**Kick-off: moving half of a four-cavity injection mould**

A customer who moulds hose connectors needs the moving half of a mould that makes four a shot. We expect to build ten of this pattern a year. The fixed half will be drawn afterwards to suit this one; only its hot runner is settled, with two drops 140 mm apart.

**The moulding.** PA6, 56 mm long, with a 12 mm bore right through. From the shoulder: a hexagon 24 mm across flats and 18 long, a 19 mm neck with a 23 mm rib, a 28 mm flange, then a 16 mm tube on which the hose seals. The tube may carry no gate or ejector marks. Edges may be rounded to 2 mm. A G1/2 brass end, bored 12 mm, is moulded in: 10 mm of it stands out, and a knurled spigot reaches 15 mm into the hexagon. The operator loads it by hand. It must stay put while the press closes, and its thread must stay free of plastic.

**The press.** 1,600 kN clamp; 40 kN hydraulic ejector with an M16 rod; 24 V interlock; water at 6 bar through R1/4 nipples. Allow for 80 MPa in the cavities and a 30 second cycle.

**Limits**
- With everything open: 480 mm between the tie bars, 600 mm upright, 360 mm out from the platen.
- Mass: 250 kg at most.
- Ejection lifts the parts at least 25 mm.
- The press must not close on an ejector that is still forward.
- The halves go together one way only.
- Faces on which moving parts slide under load can be renewed without remaking a large plate.

**Shop.** We and our suppliers cast, weld, turn, spark-erode, grind, cut sheet, mill, heat-treat and coat, and buy from the usual mould-parts catalogues. We drill no deeper than ten diameters.

# The design

**A bore that lies across the opening**

The flange, rib and neck decide how the connector lies. If it stood along the opening direction, every one of them would be an undercut and each cavity would have to split. Lying in the parting face, the outside comes free by itself, and only the bore needs cores that move sideways.

One core from the brass end would reach 66 mm, from the end of the thread to the end of the tube. With 2 mm to spare it travels 68 mm. Driven by pins at 25 degrees, that takes 68 / tan 25 = 146 mm of opening. The guide pillars must engage before the pins do, so they would stand some 150 mm out of a 225 mm stack, past the 360 mm limit. I use two cores that meet inside the part. Each reaches 33 mm, so both slides travel 35 mm.

For the drive I weigh hydraulic cylinders against angle pins in the fixed half. The melt pushes back on the hexagon's end, less the bore: (499 − 113) mm² x 80 MPa = 31 kN a cavity, 123 kN on the rear slide. At 160 bar one cylinder would need a 99 mm bore to hold that, beside a slide 60 mm high. Cylinders 80 mm long would also bring the width to about 535 mm against 480. So 22 mm angle pins move the slides and sloping heels in the fixed half lock them.

At 25 degrees the travel takes 35 / tan 25 = 75 mm of opening, and the 1 mm of clearance in the 23 mm holes adds 2.4. I set the pick-up at 78 mm. At 20 degrees it would be about 99 mm, with pins and pillars longer to match. 25 is the steepest I would use. The heels slope at 27 degrees, so they let go before the pins pull.

**Slides much wider than they are long**

Four cores on one slide make it 300 mm wide at the rear and 286 at the front, with a body only 82 mm long. If the slide ran 50 K hotter than the plate it would grow 0.18 mm, so I leave 0.25 mm at each side. Guided by that alone, along the gibs' 101 mm, it could skew by 0.54 mm at the outer cavities. A bronze key in the middle, 58 mm long with 0.05 mm of play in its groove and 0.02 in its seat, brings this down to 0.13 mm when shut.

Bronze gibs hold the lips down with 0.05 mm of play, and bronze plates carry the sole. On the heel the locking force is 123 / cos 27 = 138 kN. Three brass plates with graphite plugs take it; less their holes they offer about 3,700 mm², so 37 MPa. All of these are milled from bar and screwed on.

The mould hangs with its long side upright and the slides level, so the ball plungers that hold the slides open never carry their weight. Stop screws catch a slide 0.5 mm beyond its detent.

**Cavities in a block of their own**

I could cut the cavities straight into the core plate, but a damaged cavity would then cost a 450 x 300 x 100 mm plate. A 340 x 96 x 45 mm insert sits in a pocket 0.06 mm larger and 0.1 mm proud, so the clamp closes on it first. Insert, core plate and slides are prehardened 42CrMo4, which is finished by milling and needs no hardening afterwards. Ball mills leave the 2 mm corners that the brief allows, so I need no spark erosion.

The cavities lie in pairs about the drops, at 31 and 109 mm from the middle. Each drop feeds two short runners with a gate into the neck, which keeps the tube clean. Four corner locks with 10 degree tapers centre the two inserts.

Hardened O1 sockets close the hexagon ends. A split ring on the core pin grips the brass end, and its plain collar fits the socket's mouth with 0.02 mm of play, to keep melt off the thread. The core pins are turned from phosphor bronze, which conducts heat better than tool steel. At 80 MPa their hollow walls see up to 2 x 80 x 11.6² / (11.6² − 7.5²) = 275 MPa, where the taper is thinnest over the water; a temper that bears it must be named before release. Their tips stand 0.07 mm apart when cold; from 20 to 80 °C the bronze outgrows the steel by about 0.05 mm.

**Water without long holes**

A straight 8 mm hole along the insert would be over 40 diameters deep. I mill two channels, 8 wide and 18 deep, into its underside instead, each ringed by an O-ring, and join them with one short plugged drilling. In the slides, plugged drillings from both ends reach the wells behind the core pins, and a V of two drillings joins the inner pair. Laser-cut brass baffles turn the water up each 7.5 mm bore to 10 mm from the tip, at most 70 / 7.5 = 9.3 diameters deep against ten.

**Carrying the clamp and lifting the parts**

The spacers stand 184 mm apart. Taken as a point load, 1,600 kN would bend the 55 mm of plate under the insert by up to 0.16 mm, enough to flash. Four 40 mm support pillars stand under the insert's long edges.

The ejector stroke is 30 mm. Two 5 mm pins lift each part, under the hexagon and the neck, and two hooked pins lift the runners. Four springs return the set: at about 10.5 N/mm each (11 working coils) and 18 mm of preload they give 0.76 kN. If they fail, the switch keeps the press open. The return pins would come too late: the shut cores reach 12.5 mm past the near edges of the ejector pins, so they meet them at 12.5 / tan 25 = 27 mm of opening, with the set still as far forward. They only press home the last millimetre. Bronze bushes run on two guide pins. Limit blocks close round the press's rod end the stroke, and a striker presses the interlock switch only when the set is nearly home.

The guide pillars are case-hardened and ground, with 86 mm of full diameter, 8 mm ahead of the angle pins. One stands 2 mm out of pattern.

Screws, dowels, ejector pins, plungers, grip rings, graphite, seals, plugs, nipples and the switch are bought. The return springs are drawn as wound from wire, which isn't on the shop's list; catalogue ones must replace them. At ten moulds a year everything else is cut from plate, bar or sheet, with no castings.

**Building it**

Pillars go into the core plate first, then the sealed insert, wear plates, keys, stops and plungers. The slides are built up on the bench, laid in, and held by the gibs. The ejector set follows from below, then the spacers and the clamp plate with its support pillars. The core plate's nipples, the feet, the switch and the striker come last. The insert's screws can be reached through the clamp and ejector plates.

Off the press this half stands on four feet. Its centre of gravity lies about 120 mm from the clamp plate's outer face, some 35 mm beyond the edge of the spacers' pair, and on that pair alone it would topple. The core plate carries the second pair, 200 mm from the same face.

**Against the brief**

- Moulding's sizes: missed. The cavities have the part's own sizes, and PA6 shrinks by about 1%; they must grow by the grade's figure. The bore tapers to 11.4 mm, which the customer must approve.
- Room: met, hoses apart. 427 of 480 mm between the tie bars, 537 of 600 upright, 315 of 360 out from the platen to the pillar tips. The hoses' route must still be drawn.
- Mass: met, 218 of 250 kg.
- Clamp, 1,600 kN: not shown. The insert keeps at least 14,000 mm² of land, so at most 114 MPa. If the support pillars took the whole force, their end faces would see 380 MPa, too much for C45. The spacers take a share that I have not worked out; that must be done before release, and the pillars made thicker if it is too small. The melt needs less than 4 x 28 x 56 mm² plus runners, x 80 MPa = 560 kN, so until then I would run at 800 kN, where that worst case is 190 MPa.
- Ejector, 40 kN: met for a single push. The ejector plate bends at about 120 MPa between rod and limit blocks, and its M16 thread shears at about 70; C45 yields near 300 and 170. Fatigue at the thread is still to be worked out.
- Lift: met, 30 mm against 25. Tube free of gate and pin marks: met; they end 35.5 mm from the shoulder, and the tube starts at 42.
- Interlock: met; the switch trips within 1 mm of home.
- One way together: met, by the odd pillar's 2 mm. Renewable sliding faces: met for the slides and the ejector guides. The return pins run in the core plate itself, but the bushes do the guiding.
- Hot-runner drops: met, 140 mm apart.
- Brass ends: to be tested. The ring should hold about 3 N, and an end weighs 0.3 N. The seal at the collar also needs a trial.
- Water at 6 bar: to be tested.
- 30 second cycle: not shown. A 6 mm wall of PA6, as behind the spigot, takes some 50 s to cool. The real time, with loading, must be calculated, and the wall or the cycle taken up with the customer.

Weak spots still open: the cores clear the part by only 2 mm. The angle pins are at their steepest. The passages beside the baffles are 3.1 mm wide and need filtered water, to be asked of the customer, and the insert's channels are deep and narrow. Open slides overhang the plate by up to 40 mm. The four feet are all under this half, so the fixed half needs a pair of its own before the closed mould can stand.

design.py (build123d, millimetres) builds the pieces and their assembly, and ends with product, the parts list, where each made piece names the folder of its shop programs. Its other words: bodies: what moves as one, the first standing still; joins: how the copies of a body hold; joints: a tree, each at 0 in the pose drawn; holds_by: the pair that keeps a setting, or hand, or load; flexible: thin and springy; stops: copies that meet at the end of a range; followers: pushed along until they touch; springs: their two ends; order: each copy with the way it comes from, and how far; show: about six seconds of the product at work; prop: only held or worked on; part_of: the larger machine; carries: the load of its use; yearly: how many are made in a year; spec: the ratings, loads, sizes and flows of such a product; tolerances: datums, sizes and fits that matter, by piece. Part 1 of 2:

FILE: design.py
"""Moving half of a four-cavity injection mould for hose connectors, with both slides open."""
from math import atan, cos, pi, radians, sin, tan
from types import SimpleNamespace

from build123d import *


def four(x, y):
    return [(-x, -y), (x, -y), (x, y), (-x, y)]


def pair(x, y):
    return [(-x, y), (x, y)]


# Fits and fastenings
PLAY, FIT, TIGHT, EDGE = 0.05, 0.02, 0.02, 1.5  # running play, locating play, interference, plate chamfers
G14, PLUG, PLUG_L = 13.157, 14, 10  # ISO 7-1 1/4 ports and DIN 906 M14 x 1.5 plugs; sealed taper threads, drawn parallel
PITCH = {4: 0.7, 5: 0.8, 6: 1, 8: 1.25, 10: 1.5, 12: 1.75, 16: 2, G14: 1.337, PLUG: 1.5}
CLEAR = {5: 5.5, 6: 6.6, 8: 9, 10: 11, 12: 13.5}
CBORE = {6: 11, 8: 14, 10: 17.5, 12: 20}
THREAD = {4: 12, 5: 13, 6: 14, 8: 16, 10: 19, 12: 22, 16: 32, G14: 11, PLUG: 13}  # depths of blind threads
SINK_D, SCREW_SUNK = 11.8, 0.3  # ISO 10642 M5 heads lie below the running faces
RELIEF = 0.5  # radius of the pillars' grease grooves; and of the undercuts beneath turned heads and the corners in the sockets
GREASE_W, GREASE_DEPTH = 3.2, 0.5  # grease grooves in the bronze running faces

# Mould base
LENGTH, WIDTH, CORE_T = 450, 300, 100
CLAMP_W, CLAMP_T = 370, 25
SPACER_W, SPACER_H = 58, 100
SPACER_Y = (WIDTH - SPACER_W) / 2
DATUM = 10  # the chamfer that marks the datum corner
PRY, PRY_DEPTH = 25, 5
MAIN_SCREWS, MAIN_SINK = [-150, 0, 150], 13
DOWELS, DOWEL_D, DOWEL_L, DOWEL_DEPTH, DRIFT_D = [-110, 110], 16, 140, 21, 9  # shut in at both ends
KNOCKOUT_D = 40  # for the press's M16 knockout rod
LIFT_Z = 68  # M16 eyebolt thread; in the press this side is up and the slides run level
STRAP_Y, STRAP_Z = 40, 80  # M10 threads for the straps that tie the halves together for lifting
PILLAR_D, PILLAR_OUT, PILLAR_NOSE, PILLAR_CENTRE = 26, 90, 4, 4  # for the fixed half's 26 H7 guide bushes
PILLAR_HEAD_D, PILLAR_HEAD_T = 31, 8
PILLAR_GROOVES = [30, 60]
PILLAR_X, PILLAR_Y, PILLAR_OFFSET = 196, 123, 2
PILLARS = [(-PILLAR_X + PILLAR_OFFSET, -PILLAR_Y)] + four(PILLAR_X, PILLAR_Y)[1:]
FOOT_D, FOOT_L, FOOT_SINK, FOOT_Z = 35, 50, 15, 43
CORE_FOOT_Y, CORE_FOOT_Z = 99, 75  # a second pair, between pillars and return pins, keeps this half from toppling

# Moulding, measured along its axis from the shoulder
HEX_AF, HEX_L, ROUND = 24, 18, 2
NECK_D, TUBE_D, PART_L = 19, 16, 56
RIB_AT, RIB_R, RIB_D = 26, 2.5, 23
FLANGE_AT, FLANGE_T, FLANGE_D = 37, 5, 28
BRASS_D, BRASS_L = 20.9, 10  # ISO 228 G1/2
COLLAR_D, COLLAR_T = 21.5, 2  # the brass end's plain collar seals in the socket, and keeps the melt off the thread
SPIGOT_D, SPIGOT_L, SPIGOT_GROOVES = 17, 15, [4, 8, 12]  # its knurled end in the hexagon
CORE_D, CORE_TIP_D = 12, 11.4
GROWTH = 0.07
RING_D, RING_WIRE, RING_GAP, RING_AT = 12.4, 0.8, 25, 7  # a split ring on the short core pin grips the loaded brass end

# Main insert
INSERT_L, INSERT_W, INSERT_T, PROUD = 340, 96, 45, 0.1
POCKET_BAND = 0.03  # insert and pocket are each held to this, and the pocket is larger by both bands
POCKET_L, POCKET_W = INSERT_L + 2 * POCKET_BAND, INSERT_W + 2 * POCKET_BAND
CAVITIES, SHOULDER_Y, CORES_MEET_Y = [-109, -31, 31, 109], 30, 7
LOCK, LOCK_H, LOCK_R, LOCK_TAPER = 22, 10, 5, 10
LAND_L, LAND_W, LAND_DEPTH, CORNER_R = 29, 40, 1, 6  # relieved flats between the locks
DROPS, RUNNER_D, RUNNER_Y = pair(70, 4), 6.35, -2
GATE_D, GATE_DEPTH, GATE_LAND = 4, 1.4, 1  # the fixed half mirrors runners and gates
RUNNER_X = CAVITIES[-1] - DROPS[-1][0] - NECK_D / 2 - GATE_LAND - RUNNER_D / 2
INSERT_SCREWS, INSERT_SINK = pair(135, 0) + pair(50, 0), 17  # reached through holes in the clamp and ejector plates
DOGBONE_D, DOGBONES = 12, four(INSERT_L / 2 - 3.5, INSERT_W / 2 - 3.5)

# Water
WATER_D, CROSS_D, CORD = 8, PLUG - PITCH[PLUG], 2  # feed drillings, plugged cross drillings, and the section of all O-rings
WATER_X, WATER_Y, WATER_H = 155, 31, 18  # two milled channels under the insert, in place of gun-drilled ones
CROSS_Z, CROSS_THREAD = 12, 17  # the drilling that joins them
RISERS = [(WATER_X, -WATER_Y), (WATER_X, WATER_Y)]
PORT_Y, PORT_Z = 27, 30
SEAL_DEPTH, SEAL_W, SEAL_LOOP = 1.5, 2.7, 14  # an O-ring lies in a groove round each channel
WELL_D, WELL_DEPTH, WELL_SEAL_D, SLIDE_WATER_Y = 13, 19, 18, 31  # a well behind each core pin, on the slide's cross drillings
FEED_ANGLE, LINK_ANGLE = 10, 40  # drillings rise from the nipples; a V joins the inner wells, in place of one gun-drilled hole
LINK_SPOT_D, LINK_SPOT_L = 9.5, 20  # each leg of the V starts on a spot face, sunk through its well inside the O-ring's seat
CORE_WATER_D, TIP_WALL = 7.5, 10  # the core pins are hollow
BAFFLE_T, BAFFLE_PLAY, BAFFLE_SHORT = 1.21, 0.1, 4  # a blade turns the water up each core pin and back
TONGUE_W, TONGUE_L, TONGUE_SLOT = 8, 2, 1.6  # it stands in a slot in the well's floor

# Slides: y runs outward from the inner edge of the top, z up from the sole
FRONT = SimpleNamespace(turn=180, width=286, lead=5, gib_h=21, screw=25)  # lead: the retainer's face stands out below a chamfer
REAR = SimpleNamespace(turn=0, width=300, lead=0, gib_h=27, screw=20)
SIDES = [FRONT, REAR]
TRAVEL, RETAINER_T = 35, 20  # 2 more than the core pins reach into the moulding; both slides are given the same
SIDE_PLAY = 0.25  # room to grow between the gibs; the centre key guides
SLIDE_L, SLIDE_H, AXIS_H, LIP_W, LIP_H = 102, 60, 30, 3.5, 8
# the fixed half's 22 mm angle pins pick up the slides 78 before the mould is shut; the pillars guide it from 86
PIN_ANGLE, ANGLE_D, ANGLE_MOUTH_D, ANGLE_HOLES = 25, 23, 27, pair(70, 42)
HEEL_ANGLE, HEEL_Y, LEDGE_H, HEEL_THREAD = PIN_ANGLE + 2, 74, 30, 9
HEEL_BREAK = EDGE / (1 - tan(radians(HEEL_ANGLE)))  # depth of the chamfer along the heel's top
HEEL_FOOT = HEEL_Y + (SLIDE_H - LEDGE_H) * tan(radians(HEEL_ANGLE))
HEEL_L, HEEL_W, HEEL_T, HEEL_SUNK, HEEL_AT = 85, 20, 5, 4, 16.5
HEEL_PLATES, HEEL_SCREWS = [-88.5, 0, 88.5], [-26.5, 0, 26.5]
GRAPHITE_D, GRAPHITE_SEAT_D, GRAPHITE_L, GRAPHITES = 4, 4.1, 3, four(37, 5) + four(9.5, 5) + pair(15.5, 0)
SLIDE_LIFT, SLIDE_LIFT_THREAD = (0, 95), 14  # M8, for the stud of a T-handle
NIPPLE_INSET, NIPPLE_H = 22, 15
SCREW_INSET, SCREW_ROWS, RETAINER_SINK = 13, [14, 50], 10
SLIDE_DOWELS, SLIDE_DOWEL_D, SLIDE_DOWEL_L, SLIDE_DOWEL_DEPTH, SLIDE_DRIFT_D = pair(89, 14), 6, 20, 11, 5  # depths
DOWEL_SLOT_W, DOWEL_SLOT_L = SLIDE_DOWEL_D + FIT, SLIDE_DOWEL_D + 1  # one dowel places the retainer; the other, in a slot, keeps it level
SOCKET_D, SOCKET_END_D, SOCKET_L = 34, 32, INSERT_W / 2 - SHOULDER_Y
SHANK_D = 20  # of the long core pin
VENT_W, VENT_DEPTH = 6, 0.5  # air leaves each cavity by the 0.01 round its two tapers, too fine for the melt, and down these grooves in the retainers
HEAD_T, CORE_HEAD_D, SOCKET_HEAD_D = 5, 24, 38
GIB_W, GIB_L, GIB_GRIP, GIB_SCREWS = 20, 101, 13, [-42, 0, 42]
GIB_Y = (WIDTH - GIB_L) / 2
GIB_GROOVES, SOLE_GROOVES, SOLE_GROOVE_L, KEY_GROOVES = [-31.5, -10.5, 10.5, 31.5], [-30, -10, 0, 10, 30], 28, [-10, 10]
SOLE_L, SOLE_W, SOLE_T, SOLE_PROUD, SOLE_SCREWS = 70, 36, 6, 0.5, [-20, 20]  # wear plates under the slides
SOLE_X, SOLE_Y = 112, (WIDTH - SOLE_L) / 2
KEY_W, KEY_L, KEY_T, KEY_Y, KEY_PROUD, KEY_SCREWS, KEYWAY_L = 20, 58, 10, 112, 5, [-20, 20], 100
KEYWAY_H = KEY_PROUD + 0.5
STOP_Y, OVERRUN = 135, 0.5  # stop screws and ball plungers; the stops lie a little past the detents
STOP_X, STOP_HEAD_D, STOP_SLOT_W, STOP_SLOT_H = 45, 10, 12, 6.5
PLUNGER_X, PLUNGER_D, PLUNGER_L, PLUNGER_WAY_D = 24, 12, 22, 14  # screwed in and set through holes in clamp plate and spacers
BALL_D, BALL_TRAVEL, BALL_RISE = 8, 2.5, 1.5
BALL_OUT = SOLE_PROUD + BALL_RISE
DIMPLE_D = 2 * (BALL_RISE + BALL_D / 2 * (2**0.5 - 1))
NOTCH_W, NOTCH_Y, SPACER_NOTCH_Y, SPACER_NOTCH_DEPTH = 25, 110, 136, 13  # room for the tips of the angle pins

# Ejector set
EJECTOR_L, EJECTOR_W, EJECTOR_T, PIN_PLATE_T, STROKE = LENGTH - 4, 180, 25, 20, 30
EJECTOR_SCREWS, EJECTOR_SINK = four(210, 35) + [(0, -70), (0, 70)], 10
PIN_D, PIN_HEAD_D, PIN_HEAD_T, PIN_RELIEF_D, PIN_RELIEF_L, PIN_CLEAR_D = 5, 10, 3, 6, 12, 8
HEX_PINS, NECK_PINS = [(x, 17) for x in CAVITIES], [(x, -3) for x in CAVITIES]  # no pin marks the tube, on which the hose seals
PINS = HEX_PINS + NECK_PINS + DROPS
COLD_WELL, HOOK_H, HOOK_UNDERCUT = 6, 4, 1.5  # under each drop a pin's Z hook holds the runner on this half
RETURN_D, RETURN_HEAD_D, RETURN_HEAD_T, RETURNS = 20, 26, 8, four(194, 71)
SPRING_D, SPRING_WIRE, SPRING_COILS, SPRING_FREE, SPRING_SEAT_D, SPRING_SEAT = 32, 4, 13, 128, 34, 60
GUIDE_D, GUIDE_L, GUIDES = 20, 120, pair(194, 0)
BUSH_D, BUSH_HEAD_D, BUSH_HEAD_T, BUSH_BORE = 28, 32, 5, GUIDE_D + 0.07  # 0.05 over the m6 guide; it floats, its head shut in between the plates
SUPPORT_D, SUPPORT_SINK, SUPPORTS = 40, 11, four(70, 55)
LIMIT_D, LIMIT_SINK, LIMITS = 25, 7, four(28, 45)  # close round the knockout rod
BUTTON_D, BUTTON_T, BUTTONS = 20, 5, RETURNS + pair(90, 0) + [(0, -35), (0, 35)]

# Return switch
STRIKER_D, STRIKER_L, STRIKER_Y, STRIKER_THREAD = 16, 33, -79, 14
SWITCH_X, SWITCH_Y, SWITCH_Z, SWITCH_AT, SWITCH_LID = 25, 50, 40, (-99, 6), 3
SWITCH_SCREW_Y, SWITCH_SCREW_Z = -117, [13, 39]
SWITCH_PIN_X, SWITCH_PIN_D, SWITCH_PIN_IN = 12, 7, 7
SWITCH_TRAVEL, SWITCH_PRESSED = 5, 2.5  # it trips at 1.5, when the ejector set is within 1 of home

# Heights above the core plate's underside
PARTING = CORE_T + PROUD
POCKET_Z = PARTING - INSERT_T
SLIDE_Z = PARTING - AXIS_H
WAY_Z = SLIDE_Z - SOLE_PROUD
GIB_Z = SLIDE_Z + LIP_H + PLAY
SOLE_Z, KEY_Z = SLIDE_Z - SOLE_T, SLIDE_Z + KEY_PROUD - KEY_T
# Heights above the floor
CORE_Z = CLAMP_T + SPACER_H
EJECTOR_Z = CLAMP_T + BUTTON_T
PIN_PLATE_Z = EJECTOR_Z + EJECTOR_T
EJECTOR_TOP = PIN_PLATE_Z + PIN_PLATE_T
STRIKER_Z = PIN_PLATE_Z + PIN_PLATE_T / 2
LIMIT_H = CORE_Z - EJECTOR_TOP - STROKE
SPRING_L = CORE_Z + SPRING_SEAT - EJECTOR_TOP

BASE = (Align.CENTER, Align.CENTER, Align.MIN)
HANG = (Align.CENTER, Align.CENTER, Align.MAX)
HEEL = Plane((0, HEEL_Y + HEEL_AT * sin(radians(HEEL_ANGLE)), SLIDE_H - HEEL_AT * cos(radians(HEEL_ANGLE))),
             x_dir=(1, 0, 0), z_dir=(0, cos(radians(HEEL_ANGLE)), sin(radians(HEEL_ANGLE))))


def at(points, z, way=(0, 0, 0)):
    """Places at one height, each turned the same way."""
    return [Location((x, y, z), way) for x, y in points]


def on_face(points, y, way):
    """Places (x, z) on an upright face."""
    return [Location((x, y, z), way) for x, z in points]


DOWN, TO_RIGHT, TO_LEFT, TO_REAR, TO_FRONT = (180, 0, 0), (0, 90, 0), (0, -90, 0), (-90, 0, 0), (90, 0, 0)


def tap_drill(size):
    return round(size - PITCH[size], 1)


def drill_depth(size, depth=None):
    return (depth or THREAD[size]) + 3 * PITCH[size]


def holes(places, d, depth):
    with Locations(*places):
        Cylinder(d / 2, depth, align=HANG, mode=Mode.SUBTRACT)


def tapped(places, size, depth=None):
    holes(places, size, depth or THREAD[size])
    holes(places, tap_drill(size), drill_depth(size, depth))


def counterbored(places, size, sink, depth):
    holes(places, CLEAR[size], depth)
    holes(places, CBORE[size], sink)


def dowel_seats(places, d, depth, drift_d, through):
    """Blind seats, each with a smaller hole through its floor for a drift."""
    holes(places, d, depth)
    holes(places, drift_d, through)


def drilled(places, d, depth, point=0.3):
    """Holes that end in the drill's point, whose length is a share of the diameter."""
    holes(places, d, depth)
    with Locations(*[p * Pos(0, 0, -depth) * Rot(*DOWN) for p in places]):
        Cone(d / 2, 0, point * d, align=BASE, mode=Mode.SUBTRACT)


def waterway(places, depth, thread=THREAD[PLUG]):
    """A cross drilling with a thread for its plug."""
    holes(places, PLUG, thread)
    drilled(places, CROSS_D, depth)


def recess(places, length, width, depth):
    with Locations(*places):
        Box(length, width, depth, align=BASE, mode=Mode.SUBTRACT)


def across(xs):
    """Places along both spacers."""
    return [(x, y) for y in (-SPACER_Y, SPACER_Y) for x in xs]


def both(points):
    """Places given for the rear slide way, in both ways."""
    return points + [(-x, -y) for x, y in points]


def way_width(side):
    return side.width + 2 * LIP_W + 1


def gib_seat_width(side):
    return side.width + 2 * GIB_W + 2 * FIT


def gib_screws(side):
    sign = -1 if side.turn else 1
    return [(x, sign * y) for dy in GIB_SCREWS for x, y in pair((side.width + GIB_W) / 2, GIB_Y + dy)]


def retainer_screws(side):
    return [(x * (side.width / 2 - SCREW_INSET), z) for z in SCREW_ROWS for x in (-1, 0, 1)]


def open_y(side):
    """The open slide's distance from the middle of the mould."""
    return INSERT_W / 2 + side.lead + TRAVEL


def detent_y(side):
    """Where stop screws and plungers meet the open slide."""
    return STOP_Y - open_y(side)


def stop_slot(side):
    """Middle and length of the slot in which a stop screw's head runs."""
    length = OVERRUN + TRAVEL + STOP_SLOT_W + 1
    return detent_y(side) - OVERRUN - STOP_HEAD_D / 2 + length / 2, length


SOLE_HOLES = both([p for dy in SOLE_SCREWS for p in pair(SOLE_X, SOLE_Y + dy)])
KEY_HOLES = both([(0, KEY_Y + dy) for dy in KEY_SCREWS])
STOPS, PLUNGERS = both(pair(STOP_X, STOP_Y)), both(pair(PLUNGER_X, STOP_Y))
NOTCH_X = ANGLE_HOLES[1][0]
FOOT_HOLE, LIFT_HOLE = at([(-LENGTH / 2, 0)], FOOT_Z, TO_LEFT), at([(LENGTH / 2, 0)], LIFT_Z, TO_RIGHT)
CLAMP_SWITCH_HOLE = at([(LENGTH / 2, SWITCH_SCREW_Y)], SWITCH_SCREW_Z[0], TO_RIGHT)
SPACER_SWITCH_HOLE = at([(LENGTH / 2, SWITCH_SCREW_Y + SPACER_Y)], SWITCH_SCREW_Z[1] - CLAMP_T, TO_RIGHT)
STRAP_HOLES = at([(-LENGTH / 2, -STRAP_Y)], STRAP_Z, TO_LEFT) + at([(LENGTH / 2, STRAP_Y)], STRAP_Z, TO_RIGHT)
CORE_FOOT_HOLES = at([(-LENGTH / 2, -CORE_FOOT_Y), (-LENGTH / 2, CORE_FOOT_Y)], CORE_FOOT_Z, TO_LEFT)
STRIKER_HOLE = at([(EJECTOR_L / 2, STRIKER_Y)], PIN_PLATE_T / 2, TO_RIGHT)
PORTS, PORT_DEPTH = at([(LENGTH / 2, -PORT_Y), (LENGTH / 2, PORT_Y)], PORT_Z, TO_RIGHT), LENGTH / 2 - WATER_X + WATER_D / 2


def plate_outline(width, datum=True):
    x, y = LENGTH / 2, width / 2
    return ([(-x + DATUM, -y), (-x, -y + DATUM)] if datum else [(-x, -y)]) + [(-x, y), (x, y), (x, -y)]


def base_plate(width, thickness, datum=True):
    with BuildPart() as plate:
        with BuildSketch():
            Polygon(*plate_outline(width, datum)[::-1], align=None)
        extrude(amount=thickness)
        chamfer(plate.edges().group_by(Axis.Z)[-1], EDGE)
    return plate.part


def make_clamp_plate():
    with BuildPart() as plate:
        add(base_plate(CLAMP_W, CLAMP_T))
        holes(at([(0, 0)], CLAMP_T), KNOCKOUT_D, CLAMP_T)
        holes(at(INSERT_SCREWS, CLAMP_T), CBORE[8], CLAMP_T)
        holes(at(PLUNGERS, CLAMP_T), PLUNGER_WAY_D, CLAMP_T)
        holes(at(BUTTONS, CLAMP_T), 5, THREAD[5])
        holes(at(BUTTONS, CLAMP_T), tap_drill(5), CLAMP_T)
        dowel_seats(at(GUIDES, CLAMP_T), GUIDE_D - FIT, DOWEL_DEPTH, DRIFT_D, CLAMP_T)
        dowel_seats(at(across(DOWELS), CLAMP_T), DOWEL_D, DOWEL_DEPTH, DRIFT_D, CLAMP_T)
        counterbored(at(across(MAIN_SCREWS), 0, DOWN), 12, MAIN_SINK, CLAMP_T)
        counterbored(at(SUPPORTS, 0, DOWN), 10, SUPPORT_SINK, CLAMP_T)
        tapped(CLAMP_SWITCH_HOLE, 4)
    return plate.part


def make_spacer(side):
    sign = -1 if side.turn else 1
    with BuildPart() as spacer:
        add(base_plate(SPACER_W, SPACER_H, datum=side is FRONT))
        holes(at([(x, 0) for x in MAIN_SCREWS], SPACER_H), CLEAR[12], SPACER_H)
        holes(at([(x, 0) for x in DOWELS], SPACER_H), DOWEL_D, SPACER_H)
        holes(at(pair(PLUNGER_X, sign * (STOP_Y - SPACER_Y)), SPACER_H), PLUNGER_WAY_D, SPACER_H)
        with BuildSketch(Plane.XY.offset(SPACER_H)):
            with Locations(*pair(NOTCH_X, sign * SPACER_W / 2)):
                SlotCenterToCenter(WIDTH - 2 * SPACER_NOTCH_Y, NOTCH_W, rotation=90)
        extrude(amount=-SPACER_NOTCH_DEPTH, mode=Mode.SUBTRACT)
        tapped(FOOT_HOLE, 10)
        if side is FRONT:
            tapped(SPACER_SWITCH_HOLE, 4)
    return spacer.part


def make_front_spacer():
    return make_spacer(FRONT)


def make_rear_spacer():
    return make_spacer(REAR)

def make_core_plate():
    with BuildPart() as plate:
        add(base_plate(WIDTH, CORE_T))
        with BuildSketch(Plane.XY.offset(CORE_T)):  # pry slots
            with Locations(*four(LENGTH / 2, WIDTH / 2)):
                RegularPolygon(PRY, 4)
        extrude(amount=-PRY_DEPTH, mode=Mode.SUBTRACT)
        # insert pocket
        recess(at([(0, 0)], POCKET_Z), POCKET_L, POCKET_W, CORE_T)
        holes(at(DOGBONES, CORE_T), DOGBONE_D, CORE_T - POCKET_Z)
        counterbored(at(INSERT_SCREWS, 0, DOWN), 8, INSERT_SINK, POCKET_Z)
        # slide ways
        for side, y in (FRONT, -WIDTH / 4), (REAR, WIDTH / 4):
            recess(at([(0, y)], WAY_Z), way_width(side), WIDTH / 2, CORE_T)
            recess(at([(0, y)], GIB_Z), gib_seat_width(side), WIDTH / 2, CORE_T)
            tapped(at(gib_screws(side), GIB_Z), 6)
        recess(at(pair(SOLE_X, 0), SOLE_Z), SOLE_W + 2 * PLAY, WIDTH, SOLE_T)
        recess(at([(0, 0)], KEY_Z), KEY_W + FIT, WIDTH, KEY_T)
        tapped(at(SOLE_HOLES, SOLE_Z) + at(KEY_HOLES, KEY_Z), 5)
        tapped(at(STOPS, WAY_Z), 6)
        holes(at(PLUNGERS, WAY_Z), PLUNGER_D, PLUNGER_L)
        holes(at(PLUNGERS, 0, DOWN), PLUNGER_WAY_D, WAY_Z - PLUNGER_L)
        with BuildSketch():
            with Locations(*four(NOTCH_X, WIDTH / 2)):
                SlotCenterToCenter(WIDTH - 2 * NOTCH_Y, NOTCH_W, rotation=90)
        extrude(amount=CORE_T, mode=Mode.SUBTRACT)
        # pillars, ejector set and main screws
        holes(at(PILLARS, 0, DOWN), PILLAR_D, CORE_T)
        holes(at(PILLARS, 0, DOWN), PILLAR_HEAD_D + 1, PILLAR_HEAD_T + PLAY)
        holes(at(RETURNS, 0, DOWN), RETURN_D + FIT, CORE_T)
        holes(at(RETURNS, 0, DOWN), SPRING_SEAT_D, SPRING_SEAT)
        holes(at(PINS, 0, DOWN), PIN_CLEAR_D, POCKET_Z)
        holes(at(across(DOWELS), 0, DOWN), DOWEL_D, DOWEL_DEPTH)
        tapped(at(across(MAIN_SCREWS), 0, DOWN), 12)
        tapped(LIFT_HOLE, 16)
        tapped(STRAP_HOLES + CORE_FOOT_HOLES, 10)
        # water to and from the insert
        holes(PORTS, G14, THREAD[G14])
        holes(PORTS, tap_drill(G14), PORT_DEPTH)
        holes(at(RISERS, POCKET_Z), WATER_D, POCKET_Z - PORT_Z)
    return plate.part

def moulding_section(seats=False):
    """Half section (radius, length) of the moulding's round body; with seats, also of the socket and core pin that close it."""
    start, end = -SOCKET_L, SHOULDER_Y + INSERT_W / 2
    with BuildSketch() as section:
        Polygon((0, 0), (RIB_D / 2, 0), (RIB_D / 2, HEX_L), (NECK_D / 2, HEX_L + 2 * ROUND), (NECK_D / 2, FLANGE_AT + ROUND),
                (TUBE_D / 2, FLANGE_AT + ROUND), (TUBE_D / 2, PART_L), (0, PART_L), align=None)
        with Locations((RIB_D / 2 - RIB_R, RIB_AT)):
            Circle(RIB_R)
        with Locations((0, FLANGE_AT)):
            RectangleRounded(FLANGE_D / 2, FLANGE_T, ROUND, align=Align.MIN)
            Rectangle(TUBE_D / 2, FLANGE_T, align=Align.MIN)
        if seats:
            Polygon((0, PART_L), (TUBE_D / 2, PART_L), (SHANK_D / 2, end), (0, end), align=None)
            Polygon((0, start), (SOCKET_D / 2, start), (SOCKET_END_D / 2, 0), (0, 0), align=None)
            fillet(section.vertices().sort_by_distance((SOCKET_END_D / 2, 0, 0))[0], ROUND)
    return section.sketch


def moulding(seats=False):
    with BuildPart() as part:
        with BuildSketch():
            RegularPolygon(HEX_AF / 2, 6, major_radius=False)
        extrude(amount=HEX_L)
        fillet(part.edges().filter_by(lambda edge: edge.center().Z > 0), ROUND)
        with BuildSketch(Plane.XZ):
            add(moulding_section(seats))
        revolve(axis=Axis.Z)
    return part.part


def runner_legs():
    """Each leg from its drop to its end, and the cavity that it feeds."""
    return [((x, y), (x + s * RUNNER_X, RUNNER_Y), min(CAVITIES, key=lambda c: abs(c - x - s * RUNNER_X))) for x, y in DROPS for s in (-1, 1)]


def ball_track(a, b, d):
    a, b = Vector(a), Vector(b)
    with BuildPart() as track:
        with BuildSketch(Plane(a, x_dir=b - a, z_dir=(0, 0, 1))):
            with Locations(((b - a).length / 2, 0)):
                SlotCenterToCenter((b - a).length, d)
            split(bisect_by=Plane.XZ)
        revolve(axis=Axis(a, b - a))
    return track.part


def make_insert():
    """Origin in the parting face."""
    cavity, lean = moulding(seats=True), tan(radians(LOCK_TAPER))
    with BuildPart() as insert:
        for x, y in four(1, 1):  # corner locks, tapered on their inner faces
            with BuildSketch():
                with Locations((x * INSERT_L / 2, y * INSERT_W / 2)):
                    RectangleRounded(2 * (LOCK + LOCK_H * lean), 2 * (LOCK + LOCK_H * lean), LOCK_R)
            way = Vector(x * lean, y * lean, 1)
            extrude(amount=LOCK_H * way.length, dir=way.normalized())
        Box(INSERT_L, INSERT_W, LOCK_H, align=BASE, mode=Mode.INTERSECT)
        Box(INSERT_L, INSERT_W, INSERT_T, align=HANG)
        chamfer(insert.edges().group_by(Axis.Z)[0], EDGE)  # leads it into the pocket
        with BuildSketch():
            with Locations(*pair(INSERT_L / 2, 0)):
                RectangleRounded(2 * LAND_L, LAND_W, CORNER_R)
        extrude(amount=-LAND_DEPTH, mode=Mode.SUBTRACT)
        with Locations(*at([(x, SHOULDER_Y) for x in CAVITIES], 0, TO_FRONT)):
            add(cavity, mode=Mode.SUBTRACT)  # round corners left by the ball mill in place of spark erosion
        holes(at(PINS, 0), PIN_D, INSERT_T)
        for drop, end, x in runner_legs():
            gate_z = GATE_D / 2 - GATE_DEPTH
            add(ball_track(drop, end, RUNNER_D), mode=Mode.SUBTRACT)
            add(ball_track((*end, gate_z), (x, RUNNER_Y, gate_z), GATE_D), mode=Mode.SUBTRACT)
        holes(at(PINS, -INSERT_T, DOWN), PIN_RELIEF_D, PIN_RELIEF_L)
        tapped(at(INSERT_SCREWS, -INSERT_T, DOWN), 8)
        with BuildSketch(Plane.XY.offset(-INSERT_T)):
            with Locations(*CHANNELS):
                SlotCenterToCenter(2 * WATER_X, WATER_D)
        extrude(amount=WATER_H, mode=Mode.SUBTRACT)
        with BuildSketch(Plane.XY.offset(-INSERT_T)):
            with Locations(*CHANNELS):
                SlotCenterToCenter(2 * WATER_X, SEAL_LOOP + SEAL_W)
                SlotCenterToCenter(2 * WATER_X, SEAL_LOOP - SEAL_W, mode=Mode.SUBTRACT)
        extrude(amount=SEAL_DEPTH, mode=Mode.SUBTRACT)
        waterway(INSERT_PLUG, INSERT_CROSS_L, CROSS_THREAD)
    return insert.part


CHANNELS = [(0, y) for x, y in RISERS]
INSERT_PLUG, INSERT_CROSS_L = at([(-WATER_X + CROSS_D / 2, INSERT_W / 2)], CROSS_Z - INSERT_T, TO_REAR), INSERT_W / 2 + WATER_Y - 1
HEEL_HOLES = [(x + dx, 0) for x in HEEL_PLATES for dx in HEEL_SCREWS]
CORE_PLACES = [(x, AXIS_H) for x in CAVITIES]
WELLS = on_face(CORE_PLACES, RETAINER_T, TO_FRONT)
LINK_TURNS = [-LINK_ANGLE, LINK_ANGLE]
LINKS = [well * Pos(0, 0, -SEAL_DEPTH) * Rot(0, turn, 0) for well, turn in zip(WELLS[1:3], LINK_TURNS)]
LINK_L = CAVITIES[2] / sin(radians(LINK_ANGLE)) + 2
FEED_L = (SLIDE_L - SLIDE_WATER_Y) / cos(radians(FEED_ANGLE))


def half_width(side):
    return side.width / 2 - SIDE_PLAY


def slide_plugs(side):
    return [Location((x, y, AXIS_H), TO_RIGHT if x > 0 else TO_LEFT) for x, y in pair(half_width(side), SLIDE_WATER_Y)]


def slide_cross_l(side):
    """From the slide's end into the inner well."""
    return half_width(side) - CAVITIES[2] - WELL_D / 4


def slide_ports(side):
    return on_face(pair(side.width / 2 - NIPPLE_INSET, NIPPLE_H), SLIDE_L, TO_REAR)


def slide_feeds(side):
    return [Pos(0, 0, -1) * port * Rot(-FEED_ANGLE, 0, 0) for port in slide_ports(side)]


def make_slide(side):
    with BuildPart() as slide:
        with BuildSketch(Plane.YZ):
            Polygon((RETAINER_T, 0), (SLIDE_L, 0), (SLIDE_L, LEDGE_H), (HEEL_FOOT, LEDGE_H), (HEEL_Y - EDGE + HEEL_BREAK, SLIDE_H - HEEL_BREAK),
                    (HEEL_Y - EDGE, SLIDE_H), (RETAINER_T, SLIDE_H), align=None)
        extrude(amount=half_width(side), both=True)
        with Locations((0, (RETAINER_T + SLIDE_L) / 2, 0)):
            Box(side.width + 2 * LIP_W, SLIDE_L - RETAINER_T, LIP_H, align=BASE)
        chamfer(slide.edges().filter_by(Axis.X).group_by(Axis.Y)[-1].sort_by(Axis.Z)[-1], EDGE)
        recess([HEEL.location * Pos(0, 0, -HEEL_SUNK)], LENGTH, HEEL_W + 2 * PLAY, HEEL_T)
        with BuildSketch(Plane(HEEL.origin, x_dir=HEEL.x_dir, z_dir=-HEEL.y_dir)):  # chamfers at the heel's top corners
            with Locations(*pair(half_width(side), 0)):
                RegularPolygon(HEEL_SUNK, 4)
        extrude(amount=2 * HEEL_AT, mode=Mode.SUBTRACT)
        tapped([HEEL.location * p for p in at(HEEL_HOLES, -HEEL_SUNK)], 5, HEEL_THREAD)
        with Locations(*at(ANGLE_HOLES, SLIDE_H, (PIN_ANGLE, 0, 0))):
            Cylinder(ANGLE_D / 2, 3 * SLIDE_H, mode=Mode.SUBTRACT)
        with Locations(*at(ANGLE_HOLES, SLIDE_H, DOWN)):  # lead-ins
            Cone(ANGLE_MOUTH_D / 2, 0, ANGLE_MOUTH_D / 2, align=BASE, mode=Mode.SUBTRACT)
        tapped(at([SLIDE_LIFT], LEDGE_H), 8, SLIDE_LIFT_THREAD)
        tapped(on_face(retainer_screws(side), RETAINER_T, TO_FRONT), 8)
        holes(on_face(SLIDE_DOWELS, RETAINER_T, TO_FRONT), SLIDE_DOWEL_D, SLIDE_DOWEL_DEPTH)
        # sole: keyway, stop slots and detent dimples
        with BuildSketch():
            RectangleRounded(KEY_W + PLAY, KEYWAY_L, CORNER_R, align=(Align.CENTER, Align.MIN))
        extrude(amount=KEYWAY_H, mode=Mode.SUBTRACT)
        middle, length = stop_slot(side)
        with BuildSketch():
            with Locations(*pair(STOP_X, middle)):
                SlotOverall(length, STOP_SLOT_W, rotation=90)
        extrude(amount=STOP_SLOT_H, mode=Mode.SUBTRACT)
        with Locations(*pair(PLUNGER_X, detent_y(side))):
            Cone(DIMPLE_D / 2, 0, DIMPLE_D / 2, align=BASE, mode=Mode.SUBTRACT)
        # water runs from one nipple through the four core pins in turn to the other
        tapped(slide_ports(side), G14)
        drilled(slide_feeds(side), WATER_D, FEED_L)
        waterway(slide_plugs(side), slide_cross_l(side))
        holes(LINKS, LINK_SPOT_D, LINK_SPOT_L)
        drilled(LINKS, WATER_D, LINK_L, point=0.18)  # a 140 degree drill
        holes(WELLS, WELL_D, WELL_DEPTH)
        holes(WELLS, WELL_SEAL_D, SEAL_DEPTH)
        with BuildSketch(Plane.XZ.offset(-RETAINER_T - WELL_DEPTH)):
            with Locations(*CORE_PLACES):
                SlotCenterToCenter(TONGUE_W, TONGUE_SLOT, rotation=90)
        extrude(amount=-TONGUE_L, mode=Mode.SUBTRACT)
    return slide.part


def make_front_slide():
    return make_slide(FRONT)


def make_rear_slide():
    return make_slide(REAR)


def make_retainer(side, bore, head_d):
    thickness = side.lead + RETAINER_T
    with BuildPart() as retainer:
        with Locations((0, RETAINER_T - thickness / 2, 0)):
            Box(2 * half_width(side), thickness, SLIDE_H, align=BASE)
        if side.lead:
            chamfer(retainer.edges().filter_by(Axis.X).group_by(Axis.Y)[0].sort_by(Axis.Z)[-1], side.lead)
        holes(on_face(CORE_PLACES, RETAINER_T, TO_REAR), bore, thickness)
        holes(on_face(CORE_PLACES, RETAINER_T, TO_REAR), head_d + 1, HEAD_T + PLAY)
        counterbored(on_face(retainer_screws(side), -side.lead, TO_FRONT), 8, RETAINER_SINK, thickness)
        dowel_seats(on_face(SLIDE_DOWELS, RETAINER_T, TO_REAR), SLIDE_DOWEL_D, SLIDE_DOWEL_DEPTH, SLIDE_DRIFT_D, thickness)
        with BuildSketch(Plane.XZ.offset(-RETAINER_T)):
            with Locations(SLIDE_DOWELS[1]):
                SlotOverall(DOWEL_SLOT_L, DOWEL_SLOT_W)
        extrude(amount=SLIDE_DOWEL_DEPTH, mode=Mode.SUBTRACT)
        recess(at([(0, 0)], 0), KEY_W + 1, SLIDE_L, KEYWAY_H)  # clears the key
        recess(at([(x, -side.lead) for x in CAVITIES], 0), VENT_W, 2 * VENT_DEPTH, AXIS_H)
    return retainer.part


def make_front_retainer():
    return make_retainer(FRONT, SHANK_D, CORE_HEAD_D)


def make_rear_retainer():
    return make_retainer(REAR, SOCKET_D, SOCKET_HEAD_D)


def make_gib(side):
    with BuildPart() as gib:
        Box(GIB_L, GIB_W, side.gib_h, align=BASE)
        counterbored(at([(x, 0) for x in GIB_SCREWS], side.gib_h), 6, side.gib_h - GIB_GRIP, side.gib_h)
        recess(at([(x, 0) for x in GIB_GROOVES], 0), GREASE_W, GIB_W, GREASE_DEPTH)
    return gib.part


def make_front_gib():
    return make_gib(FRONT)


def make_rear_gib():
    return make_gib(REAR)


def strip(length, width, thickness, screws):
    """A bronze strip whose countersunk screws lie below its running face."""
    with BuildPart() as part:
        Box(length, width, thickness, align=BASE)
        with Locations(*at([(x, 0) for x in screws], thickness)):
            CounterSinkHole(CLEAR[5] / 2, SINK_D / 2, counter_sink_angle=90)
    return part.part


def make_heel_plate():
    with BuildPart() as plate:
        add(strip(HEEL_L, HEEL_W, HEEL_T, HEEL_SCREWS))
        holes(at(GRAPHITES, HEEL_T), GRAPHITE_SEAT_D, GRAPHITE_L)
    return plate.part


def make_sole_plate():
    with BuildPart() as plate:
        add(strip(SOLE_L, SOLE_W, SOLE_T, SOLE_SCREWS))
        with BuildSketch(Plane.XY.offset(SOLE_T)):
            with Locations(*[(x, 0) for x in SOLE_GROOVES]):
                SlotCenterToCenter(SOLE_GROOVE_L, GREASE_W, rotation=90)
        extrude(amount=-GREASE_DEPTH, mode=Mode.SUBTRACT)
    return plate.part


KEY_FLUTES = [(x, s * ((KEY_W + GREASE_W) / 2 - GREASE_DEPTH)) for x in KEY_GROOVES for s in (-1, 1)]


def make_key():
    with BuildPart() as key:
        add(strip(KEY_L, KEY_W, KEY_T, KEY_SCREWS))
        holes(at(KEY_FLUTES, KEY_T), GREASE_W, KEY_PROUD)
    return key.part


def ejector_blank(thickness):
    with BuildPart() as plate:
        Box(EJECTOR_L, EJECTOR_W, thickness, align=BASE)
        holes(at(SUPPORTS, thickness), SUPPORT_D + 2, thickness)
        holes(at(INSERT_SCREWS, thickness), CBORE[8], thickness)
    return plate.part


def make_ejector_plate():
    with BuildPart() as plate:
        add(ejector_blank(EJECTOR_T))
        holes(at(GUIDES, EJECTOR_T), GUIDE_D + 1, EJECTOR_T)
        holes(at([(0, 0)], EJECTOR_T), 16, EJECTOR_T)  # M16 for the knockout rod
        counterbored(at(EJECTOR_SCREWS, 0, DOWN), 8, EJECTOR_SINK, EJECTOR_T)
    return plate.part


PIN_PLATE_SEATS = [(PINS, PIN_D + 0.5, PIN_HEAD_D + 1, PIN_HEAD_T),
                   (RETURNS, RETURN_D + 0.5, RETURN_HEAD_D + 1, RETURN_HEAD_T),
                   (GUIDES, BUSH_D, BUSH_HEAD_D + 1, BUSH_HEAD_T)]

def make_pin_plate():
    with BuildPart() as plate:
        add(ejector_blank(PIN_PLATE_T))
        for points, d, head_d, head_t in PIN_PLATE_SEATS:
            holes(at(points, 0, DOWN), d, PIN_PLATE_T)
            holes(at(points, 0, DOWN), head_d, head_t + PLAY)
        holes(at(EJECTOR_SCREWS, PIN_PLATE_T), 8, PIN_PLATE_T)
        holes(at(LIMITS, PIN_PLATE_T), 6, PIN_PLATE_T)
        tapped(STRIKER_HOLE, 6, STRIKER_THREAD)
    return plate.part


# Turned pieces: outlines (diameter, z) from the back; a third number is the radius of the arc that ends there
def headed(head_d, head_t, d):
    return [(head_d, 0), (head_d, head_t), (d, head_t)]


def plain(d, length, edge=0.5):
    return [(d, 0), (d, length - edge), (d - 2 * edge, length)]


PILLAR_L = CORE_T + PILLAR_OUT
PILLAR = headed(PILLAR_HEAD_D, PILLAR_HEAD_T, PILLAR_D + TIGHT) + [
    (PILLAR_D + TIGHT, CORE_T - 2), (PILLAR_D - FIT, CORE_T), (PILLAR_D - FIT, PILLAR_L - PILLAR_NOSE), (PILLAR_D - FIT - 2 * PILLAR_NOSE, PILLAR_L, PILLAR_NOSE)]
SOCKET_END, SOCKET_TAPER = RETAINER_T + SOCKET_L - FIT / 2, atan((SOCKET_D - SOCKET_END_D) / 2 / SOCKET_L)
NOSE = ROUND * tan(pi / 4 - SOCKET_TAPER / 2)  # the socket has the shape of its seat, and a flat face that covers the hexagon's corners
SOCKET = headed(SOCKET_HEAD_D, HEAD_T, SOCKET_D - FIT) + [
    (SOCKET_D - FIT, RETAINER_T), (SOCKET_END_D - FIT + 2 * NOSE * sin(SOCKET_TAPER), SOCKET_END - NOSE * cos(SOCKET_TAPER)),
    (SOCKET_END_D - FIT - 2 * NOSE, SOCKET_END, ROUND)]
SOCKET_SEATS = [(BRASS_D + 0.4, BRASS_L), (CORE_HEAD_D + 1, HEAD_T + PLAY)]  # for the G1/2 brass end, and the core pin's head
COLLAR_SEAT_D, COLLAR_SEAT_L = COLLAR_D + FIT, COLLAR_T + 1
SHORT_CORE = headed(CORE_HEAD_D, HEAD_T, CORE_D - FIT) + [
    (CORE_D - FIT, RETAINER_T + SOCKET_L + SPIGOT_L + 1), (CORE_TIP_D, RETAINER_T + INSERT_W / 2 - CORES_MEET_Y - GROWTH)]
FRONT_FACE = FRONT.lead + RETAINER_T
TUBE_END = FRONT_FACE + INSERT_W / 2 + SHOULDER_Y - PART_L
LONG_CORE = headed(CORE_HEAD_D, HEAD_T, SHANK_D - FIT) + [
    (SHANK_D - FIT, FRONT_FACE), (TUBE_D - FIT, TUBE_END), (CORE_D, TUBE_END), (CORE_TIP_D, FRONT_FACE + INSERT_W / 2 + CORES_MEET_Y)]
BUSH = headed(BUSH_HEAD_D, BUSH_HEAD_T, BUSH_D - PLAY) + plain(BUSH_D - PLAY, PIN_PLATE_T)[1:]
FOOT, SUPPORT, BUTTON = plain(FOOT_D, FOOT_L, 1), plain(SUPPORT_D, SPACER_H, 1), plain(BUTTON_D, BUTTON_T)
LIMIT, STRIKER = plain(LIMIT_D, LIMIT_H), plain(STRIKER_D, STRIKER_L)


def relief(outline):
    """Root diameter and place of the undercut beneath a head."""
    return outline[2][0] - 2 * RELIEF, outline[2][1] + RELIEF


PILLAR_CUTS = [relief(PILLAR)] + [(PILLAR_D - 2 * RELIEF, CORE_T + z) for z in PILLAR_GROOVES]
RING_Z = RETAINER_T + SOCKET_L - RING_AT
SHORT_CORE_CUTS = [relief(SHORT_CORE), (CORE_D - 2 * RING_WIRE - 0.2, RING_Z)]

def turned(outline, grooves=()):
    with BuildPart() as part:
        with BuildSketch(Plane.XZ):
            with BuildLine():
                points = [(0, outline[0][1]), *outline, (0, outline[-1][1]), (0, outline[0][1])]
                for (d0, z0, *_), (d1, z1, *arc) in zip(points, points[1:]):
                    RadiusArc((d0 / 2, z0), (d1 / 2, z1), -arc[0]) if arc else Line((d0 / 2, z0), (d1 / 2, z1))
            make_face()
            for d, z in grooves:
                with Locations((d / 2 + 2 * RELIEF, z)):
                    SlotOverall(4 * RELIEF, 2 * RELIEF, mode=Mode.SUBTRACT)
        revolve(axis=Axis.Z)
    return part.part


def centred(outline, grooves, d):
    """A turned piece with a 60 degree centre hole in its free end."""
    with BuildPart() as part:
        add(turned(outline, grooves))
        with Locations(Location((0, 0, outline[-1][1]), DOWN)):
            Cone(d / 2, 0, d / 2 / tan(radians(30)), align=BASE, mode=Mode.SUBTRACT)
    return part.part


def make_pillar():
    return centred(PILLAR, PILLAR_CUTS, PILLAR_CENTRE)


def make_socket():
    with BuildPart() as socket:
        add(turned(SOCKET, [relief(SOCKET)]))
        holes(at([(0, 0)], SOCKET_END), CORE_D, SOCKET_END)
        for (d, depth), mouth in zip(SOCKET_SEATS, [Location((0, 0, SOCKET_END), DOWN), Pos()]):
            add(mouth * turned([(d, 0), (d, depth - RELIEF), (d - 2 * RELIEF, depth, RELIEF)]), mode=Mode.SUBTRACT)
        holes(at([(0, 0)], SOCKET_END), COLLAR_SEAT_D, COLLAR_SEAT_L)
    return socket.part


def water_depth(outline):
    return round(outline[-1][1] - TIP_WALL)


def core_pin(outline, grooves):
    with BuildPart() as pin:
        add(turned(outline, grooves))
        holes(at([(0, 0)], 0, DOWN), CORE_WATER_D, water_depth(outline))
    return pin.part


def make_short_core():
    return core_pin(SHORT_CORE, SHORT_CORE_CUTS)


def make_long_core():
    return core_pin(LONG_CORE, [relief(LONG_CORE)])


def baffle_outline(core):
    """Tongue, root and blade; x runs along the core pin from its back."""
    floor, tip = -WELL_DEPTH, water_depth(core) - BAFFLE_SHORT
    root, blade = WELL_D / 2 - BAFFLE_PLAY, CORE_WATER_D / 2 - BAFFLE_PLAY
    half = [(floor - TONGUE_L + BAFFLE_PLAY, TONGUE_W / 2), (floor, TONGUE_W / 2), (floor, root), (-BAFFLE_PLAY, root), (-BAFFLE_PLAY, blade), (tip, blade)]
    return [(x, -y) for x, y in half] + half[::-1]


def baffle(core):
    with BuildPart() as blade:
        with BuildSketch():
            Polygon(*baffle_outline(core), align=None)
        extrude(amount=BAFFLE_T / 2, both=True)
    return blade.part


def make_short_baffle():
    return baffle(SHORT_CORE)


def make_long_baffle():
    return baffle(LONG_CORE)


def make_button():
    with BuildPart() as button:
        add(turned(BUTTON))
        with Locations((0, 0, BUTTON_T)):
            CounterSinkHole(CLEAR[5] / 2, SINK_D / 2, counter_sink_angle=90)
    return button.part


def make_bush():
    with BuildPart() as bush:
        add(turned(BUSH, [relief(BUSH)]))
        Hole(BUSH_BORE / 2)
        holes(at([(0, 0)], (PIN_PLATE_T + GREASE_W) / 2), BUSH_BORE + 2 * GREASE_DEPTH, GREASE_W)
    return bush.part


def make_foot():
    with BuildPart() as foot:
        add(turned(FOOT))
        counterbored(at([(0, 0)], FOOT_L), 10, FOOT_SINK, FOOT_L)
    return foot.part


def make_support():
    with BuildPart() as support:
        add(turned(SUPPORT))
        tapped(at([(0, 0)], SPACER_H), 10)
    return support.part


def make_limit():
    with BuildPart() as block:
        add(turned(LIMIT))
        counterbored(at([(0, 0)], LIMIT_H), 6, LIMIT_SINK, LIMIT_H)
    return block.part


def make_striker():
    with BuildPart() as striker:
        add(turned(STRIKER))
        Hole(CLEAR[6] / 2)
    return striker.part


def make_spring():
    with BuildPart() as spring:
        Cylinder(SPRING_D / 2, SPRING_L, align=BASE)
        Hole(SPRING_D / 2 - SPRING_WIRE)
    return spring.part


# Bought parts
def keyed(outline, af, depth):
    with BuildPart() as part:
        add(turned(outline))
        with BuildSketch(Plane.XY.offset(outline[-1][1])):
            RegularPolygon(af / 2, 6, major_radius=False)
        extrude(amount=-depth, mode=Mode.SUBTRACT)
    return part.part


def make_cap_screw(d, length):
    head, af = {6: (10, 5), 8: (13, 6), 10: (16, 8), 12: (18, 10)}[d]
    return keyed([(d - 1.2, -length), (d, 0.6 - length), (d, 0), (head, 0), (head, 0.9 * d), (head - 0.2 * d, d)], af, 0.55 * d)


def make_sunk_screw(length):
    return keyed([(4, -length), (5, 0.5 - length), (5, -3.1), (11.2, 0)], 3, 2)


def make_switch_screw():
    return keyed([(4, -30), (4, 0), (7.6, 0), (4, 2.2, 2.6)], 2.5, 1.3)


def make_plug():
    return keyed([(PLUG, -0.5 - PLUG_L), (PLUG, -0.5)], 7, 5)


def make_dowel(d, length):
    return turned([(0.8 * d, 0), (d, 0.1 * d), (d, length - 0.1 * d), (0.8 * d, length)])


def pin_length(top):
    return CORE_Z + top - PIN_PLATE_Z


def make_pin(top):
    return turned(headed(PIN_HEAD_D, PIN_HEAD_T, PIN_D - FIT) + [(PIN_D - FIT, pin_length(top))])


def make_puller():
    with BuildPart() as pin:
        add(make_pin(PARTING - COLD_WELL))
        with BuildSketch(Plane.XZ):
            with Locations((0, pin_length(PARTING - COLD_WELL))):
                Polygon((-HOOK_UNDERCUT / 2, -HOOK_H), (PIN_D, -HOOK_H), (PIN_D, 0), (HOOK_UNDERCUT / 2, 0), align=None)
        extrude(amount=PIN_D, both=True, mode=Mode.SUBTRACT)
    return pin.part


def make_return_pin():
    return centred(headed(RETURN_HEAD_D, RETURN_HEAD_T, RETURN_D - FIT) + plain(RETURN_D - FIT, pin_length(CORE_T), 1)[1:], (), 2)


def make_nipple():
    with BuildPart() as nipple:
        add(turned([(G14, -9), (G14, 0), (11, 0), (11, 10), (13, 11), (13, 20), (9, 26)]))
        with BuildSketch():
            RegularPolygon(14 / 2, 6, major_radius=False)
        extrude(amount=7)
        Hole(7 / 2)
    return nipple.part


def make_seal():
    """As it lies in its groove."""
    with BuildPart() as seal:
        with BuildSketch(mode=Mode.PRIVATE) as loop:
            SlotCenterToCenter(2 * WATER_X, SEAL_LOOP)
        with BuildSketch(Plane.YZ.offset(WATER_X)):
            with Locations((SEAL_LOOP / 2, 0)):
                Circle(CORD / 2)
        sweep(path=loop.sketch.wire())
    return seal.part


def make_core_seal():
    with BuildPart() as seal:
        Torus((WELL_SEAL_D - CORD) / 2, CORD / 2)
    return seal.part


def make_grip_ring():
    with BuildPart() as ring:
        with BuildSketch(Plane.XZ):
            with Locations(((RING_D - RING_WIRE) / 2, 0)):
                Circle(RING_WIRE / 2)
        revolve(axis=Axis.Z, revolution_arc=360 - RING_GAP)
    return ring.part


def make_plunger():
    with BuildPart() as body:
        Cylinder(PLUNGER_D / 2, PLUNGER_L, align=HANG)
        holes(at([(0, 0)], 0), BALL_D + 0.1, BALL_D + 0.5)
        recess(at([(0, 0)], -PLUNGER_L), PLUNGER_D, 1.6, 2)  # screwdriver slot
    return body.part


def make_switch():
    """Origin in the underside, on the face that is screwed to the mould."""
    with BuildPart() as switch:
        Box(SWITCH_X, SWITCH_Y, SWITCH_Z, align=(Align.MIN, Align.CENTER, Align.MIN))
        fillet(switch.edges().filter_by(Axis.X), 3)
        with BuildSketch(Plane.YZ.offset(SWITCH_X - SWITCH_LID)):  # seam of the lid
            with Locations((0, SWITCH_Z / 2)):
                Rectangle(SWITCH_Y, SWITCH_Z)
                RectangleRounded(SWITCH_Y - 1, SWITCH_Z - 1, 2.5, mode=Mode.SUBTRACT)
        extrude(amount=0.5, mode=Mode.SUBTRACT)
        holes(at([(SWITCH_PIN_X, STRIKER_Y - SWITCH_AT[0])], SWITCH_Z), SWITCH_PIN_D + 0.1, SWITCH_PIN_IN + SWITCH_TRAVEL)
        holes(at([(11, 7), (11, 0)], SWITCH_Z), 5, 6)  # sockets for the two leads of the press's 24 V interlock
        holes(on_face([(SWITCH_X, z - SWITCH_AT[1]) for z in SWITCH_SCREW_Z], SWITCH_SCREW_Y - SWITCH_AT[0], TO_RIGHT), 4.5, SWITCH_X)
    return switch.part


def make_switch_pin():
    return turned(plain(SWITCH_PIN_D, STRIKER_Z - STRIKER_D / 2 - SWITCH_AT[1] - SWITCH_Z + SWITCH_PIN_IN, 1))


def make_brass_end():
    # its thread and knurl are drawn plain
    outline = [(BRASS_D - 2, 0), (BRASS_D, 1), (BRASS_D, BRASS_L - COLLAR_T), (COLLAR_D, BRASS_L - COLLAR_T), (COLLAR_D, BRASS_L),
               (SPIGOT_D, BRASS_L), (SPIGOT_D, BRASS_L + SPIGOT_L)]
    with BuildPart() as end:
        add(turned(outline, [(SPIGOT_D - 4 * RELIEF, BRASS_L + z) for z in SPIGOT_GROOVES]))
        with Locations(Rot(*DOWN)):  # the countersink leads it over the grip ring
            CounterSinkHole(CORE_D / 2, CORE_D / 2 + RELIEF, counter_sink_angle=60)
    return end.part


def make_sample():
    # without shrinkage, draft in the bore, or the marks of gate and ejector pins
    with BuildPart() as sample:
        add(moulding())
        Hole(CORE_D / 2)
        add(Pos(0, 0, -BRASS_L) * make_brass_end(), mode=Mode.SUBTRACT)
    return sample.part


SAMPLES = [(x, 29) for x in (-118, -40, 30, 105)]

if __name__ == "__main__":
    core = Pos(0, 0, CORE_Z)
    insert = core * Pos(0, 0, PARTING)
    way = [core * Rot(0, 0, side.turn) for side in SIDES]
    front, rear = slides = [w * Pos(0, open_y(side), SLIDE_Z) for w, side in zip(way, SIDES)]
    heels = [s * HEEL.location * Pos(x, 0, -HEEL_SUNK) for s in slides for x in HEEL_PLATES]
    gibs = [[w * p for p in at(pair((side.width + GIB_W) / 2, GIB_Y), GIB_Z, (0, 0, 90))] for w, side in zip(way, SIDES)]
    feet = at([(-LENGTH / 2, y) for y in (-SPACER_Y, SPACER_Y)], CLAMP_T + FOOT_Z, TO_LEFT) + [core * p for p in CORE_FOOT_HOLES]
    striker = Location((EJECTOR_L / 2, STRIKER_Y, STRIKER_Z), TO_RIGHT)

    def copies(piece, places, frame=Pos()):
        return [frame * place * piece for place in places]

    assembly = Compound(children=[
        Pos() * make_clamp_plate(),  # Clamp plate-1
        Pos(0, -SPACER_Y, CLAMP_T) * make_front_spacer(),  # Front spacer-1
        Pos(0, SPACER_Y, CLAMP_T) * make_rear_spacer(),  # Rear spacer-1
        core * make_core_plate(),  # Core plate-1
        *copies(make_pillar(), at(PILLARS, CORE_Z)),  # Guide pillar
        *copies(make_cap_screw(12, 130), at(across(MAIN_SCREWS), MAIN_SINK, DOWN)),  # Main screw
        *copies(make_dowel(DOWEL_D, DOWEL_L), at(across(DOWELS), CLAMP_T + (SPACER_H - DOWEL_L) / 2)),  # Base dowel
        *copies(make_foot(), feet),  # Foot
        *copies(make_cap_screw(10, 50), [p * Pos(0, 0, FOOT_L - FOOT_SINK) for p in feet]),  # Foot screw
        insert * make_insert(),  # Main insert-1
        *copies(make_cap_screw(8, 50), at(INSERT_SCREWS, INSERT_SINK, DOWN), core),  # Insert screw
        *copies(make_seal(), at(CHANNELS, POCKET_Z + SEAL_DEPTH / 2), core),  # Water seal
        *copies(make_plug(), [insert * p for p in INSERT_PLUG] + [s * p for s, side in zip(slides, SIDES) for p in slide_plugs(side)]),  # Water plug
        *copies(make_nipple(), [core * p for p in PORTS] + [s * p for s, side in zip(slides, SIDES) for p in slide_ports(side)]),  # Water nipple
        *copies(make_sole_plate(), at(both(pair(SOLE_X, SOLE_Y)), SOLE_Z, (0, 0, 90)), core),  # Sole plate
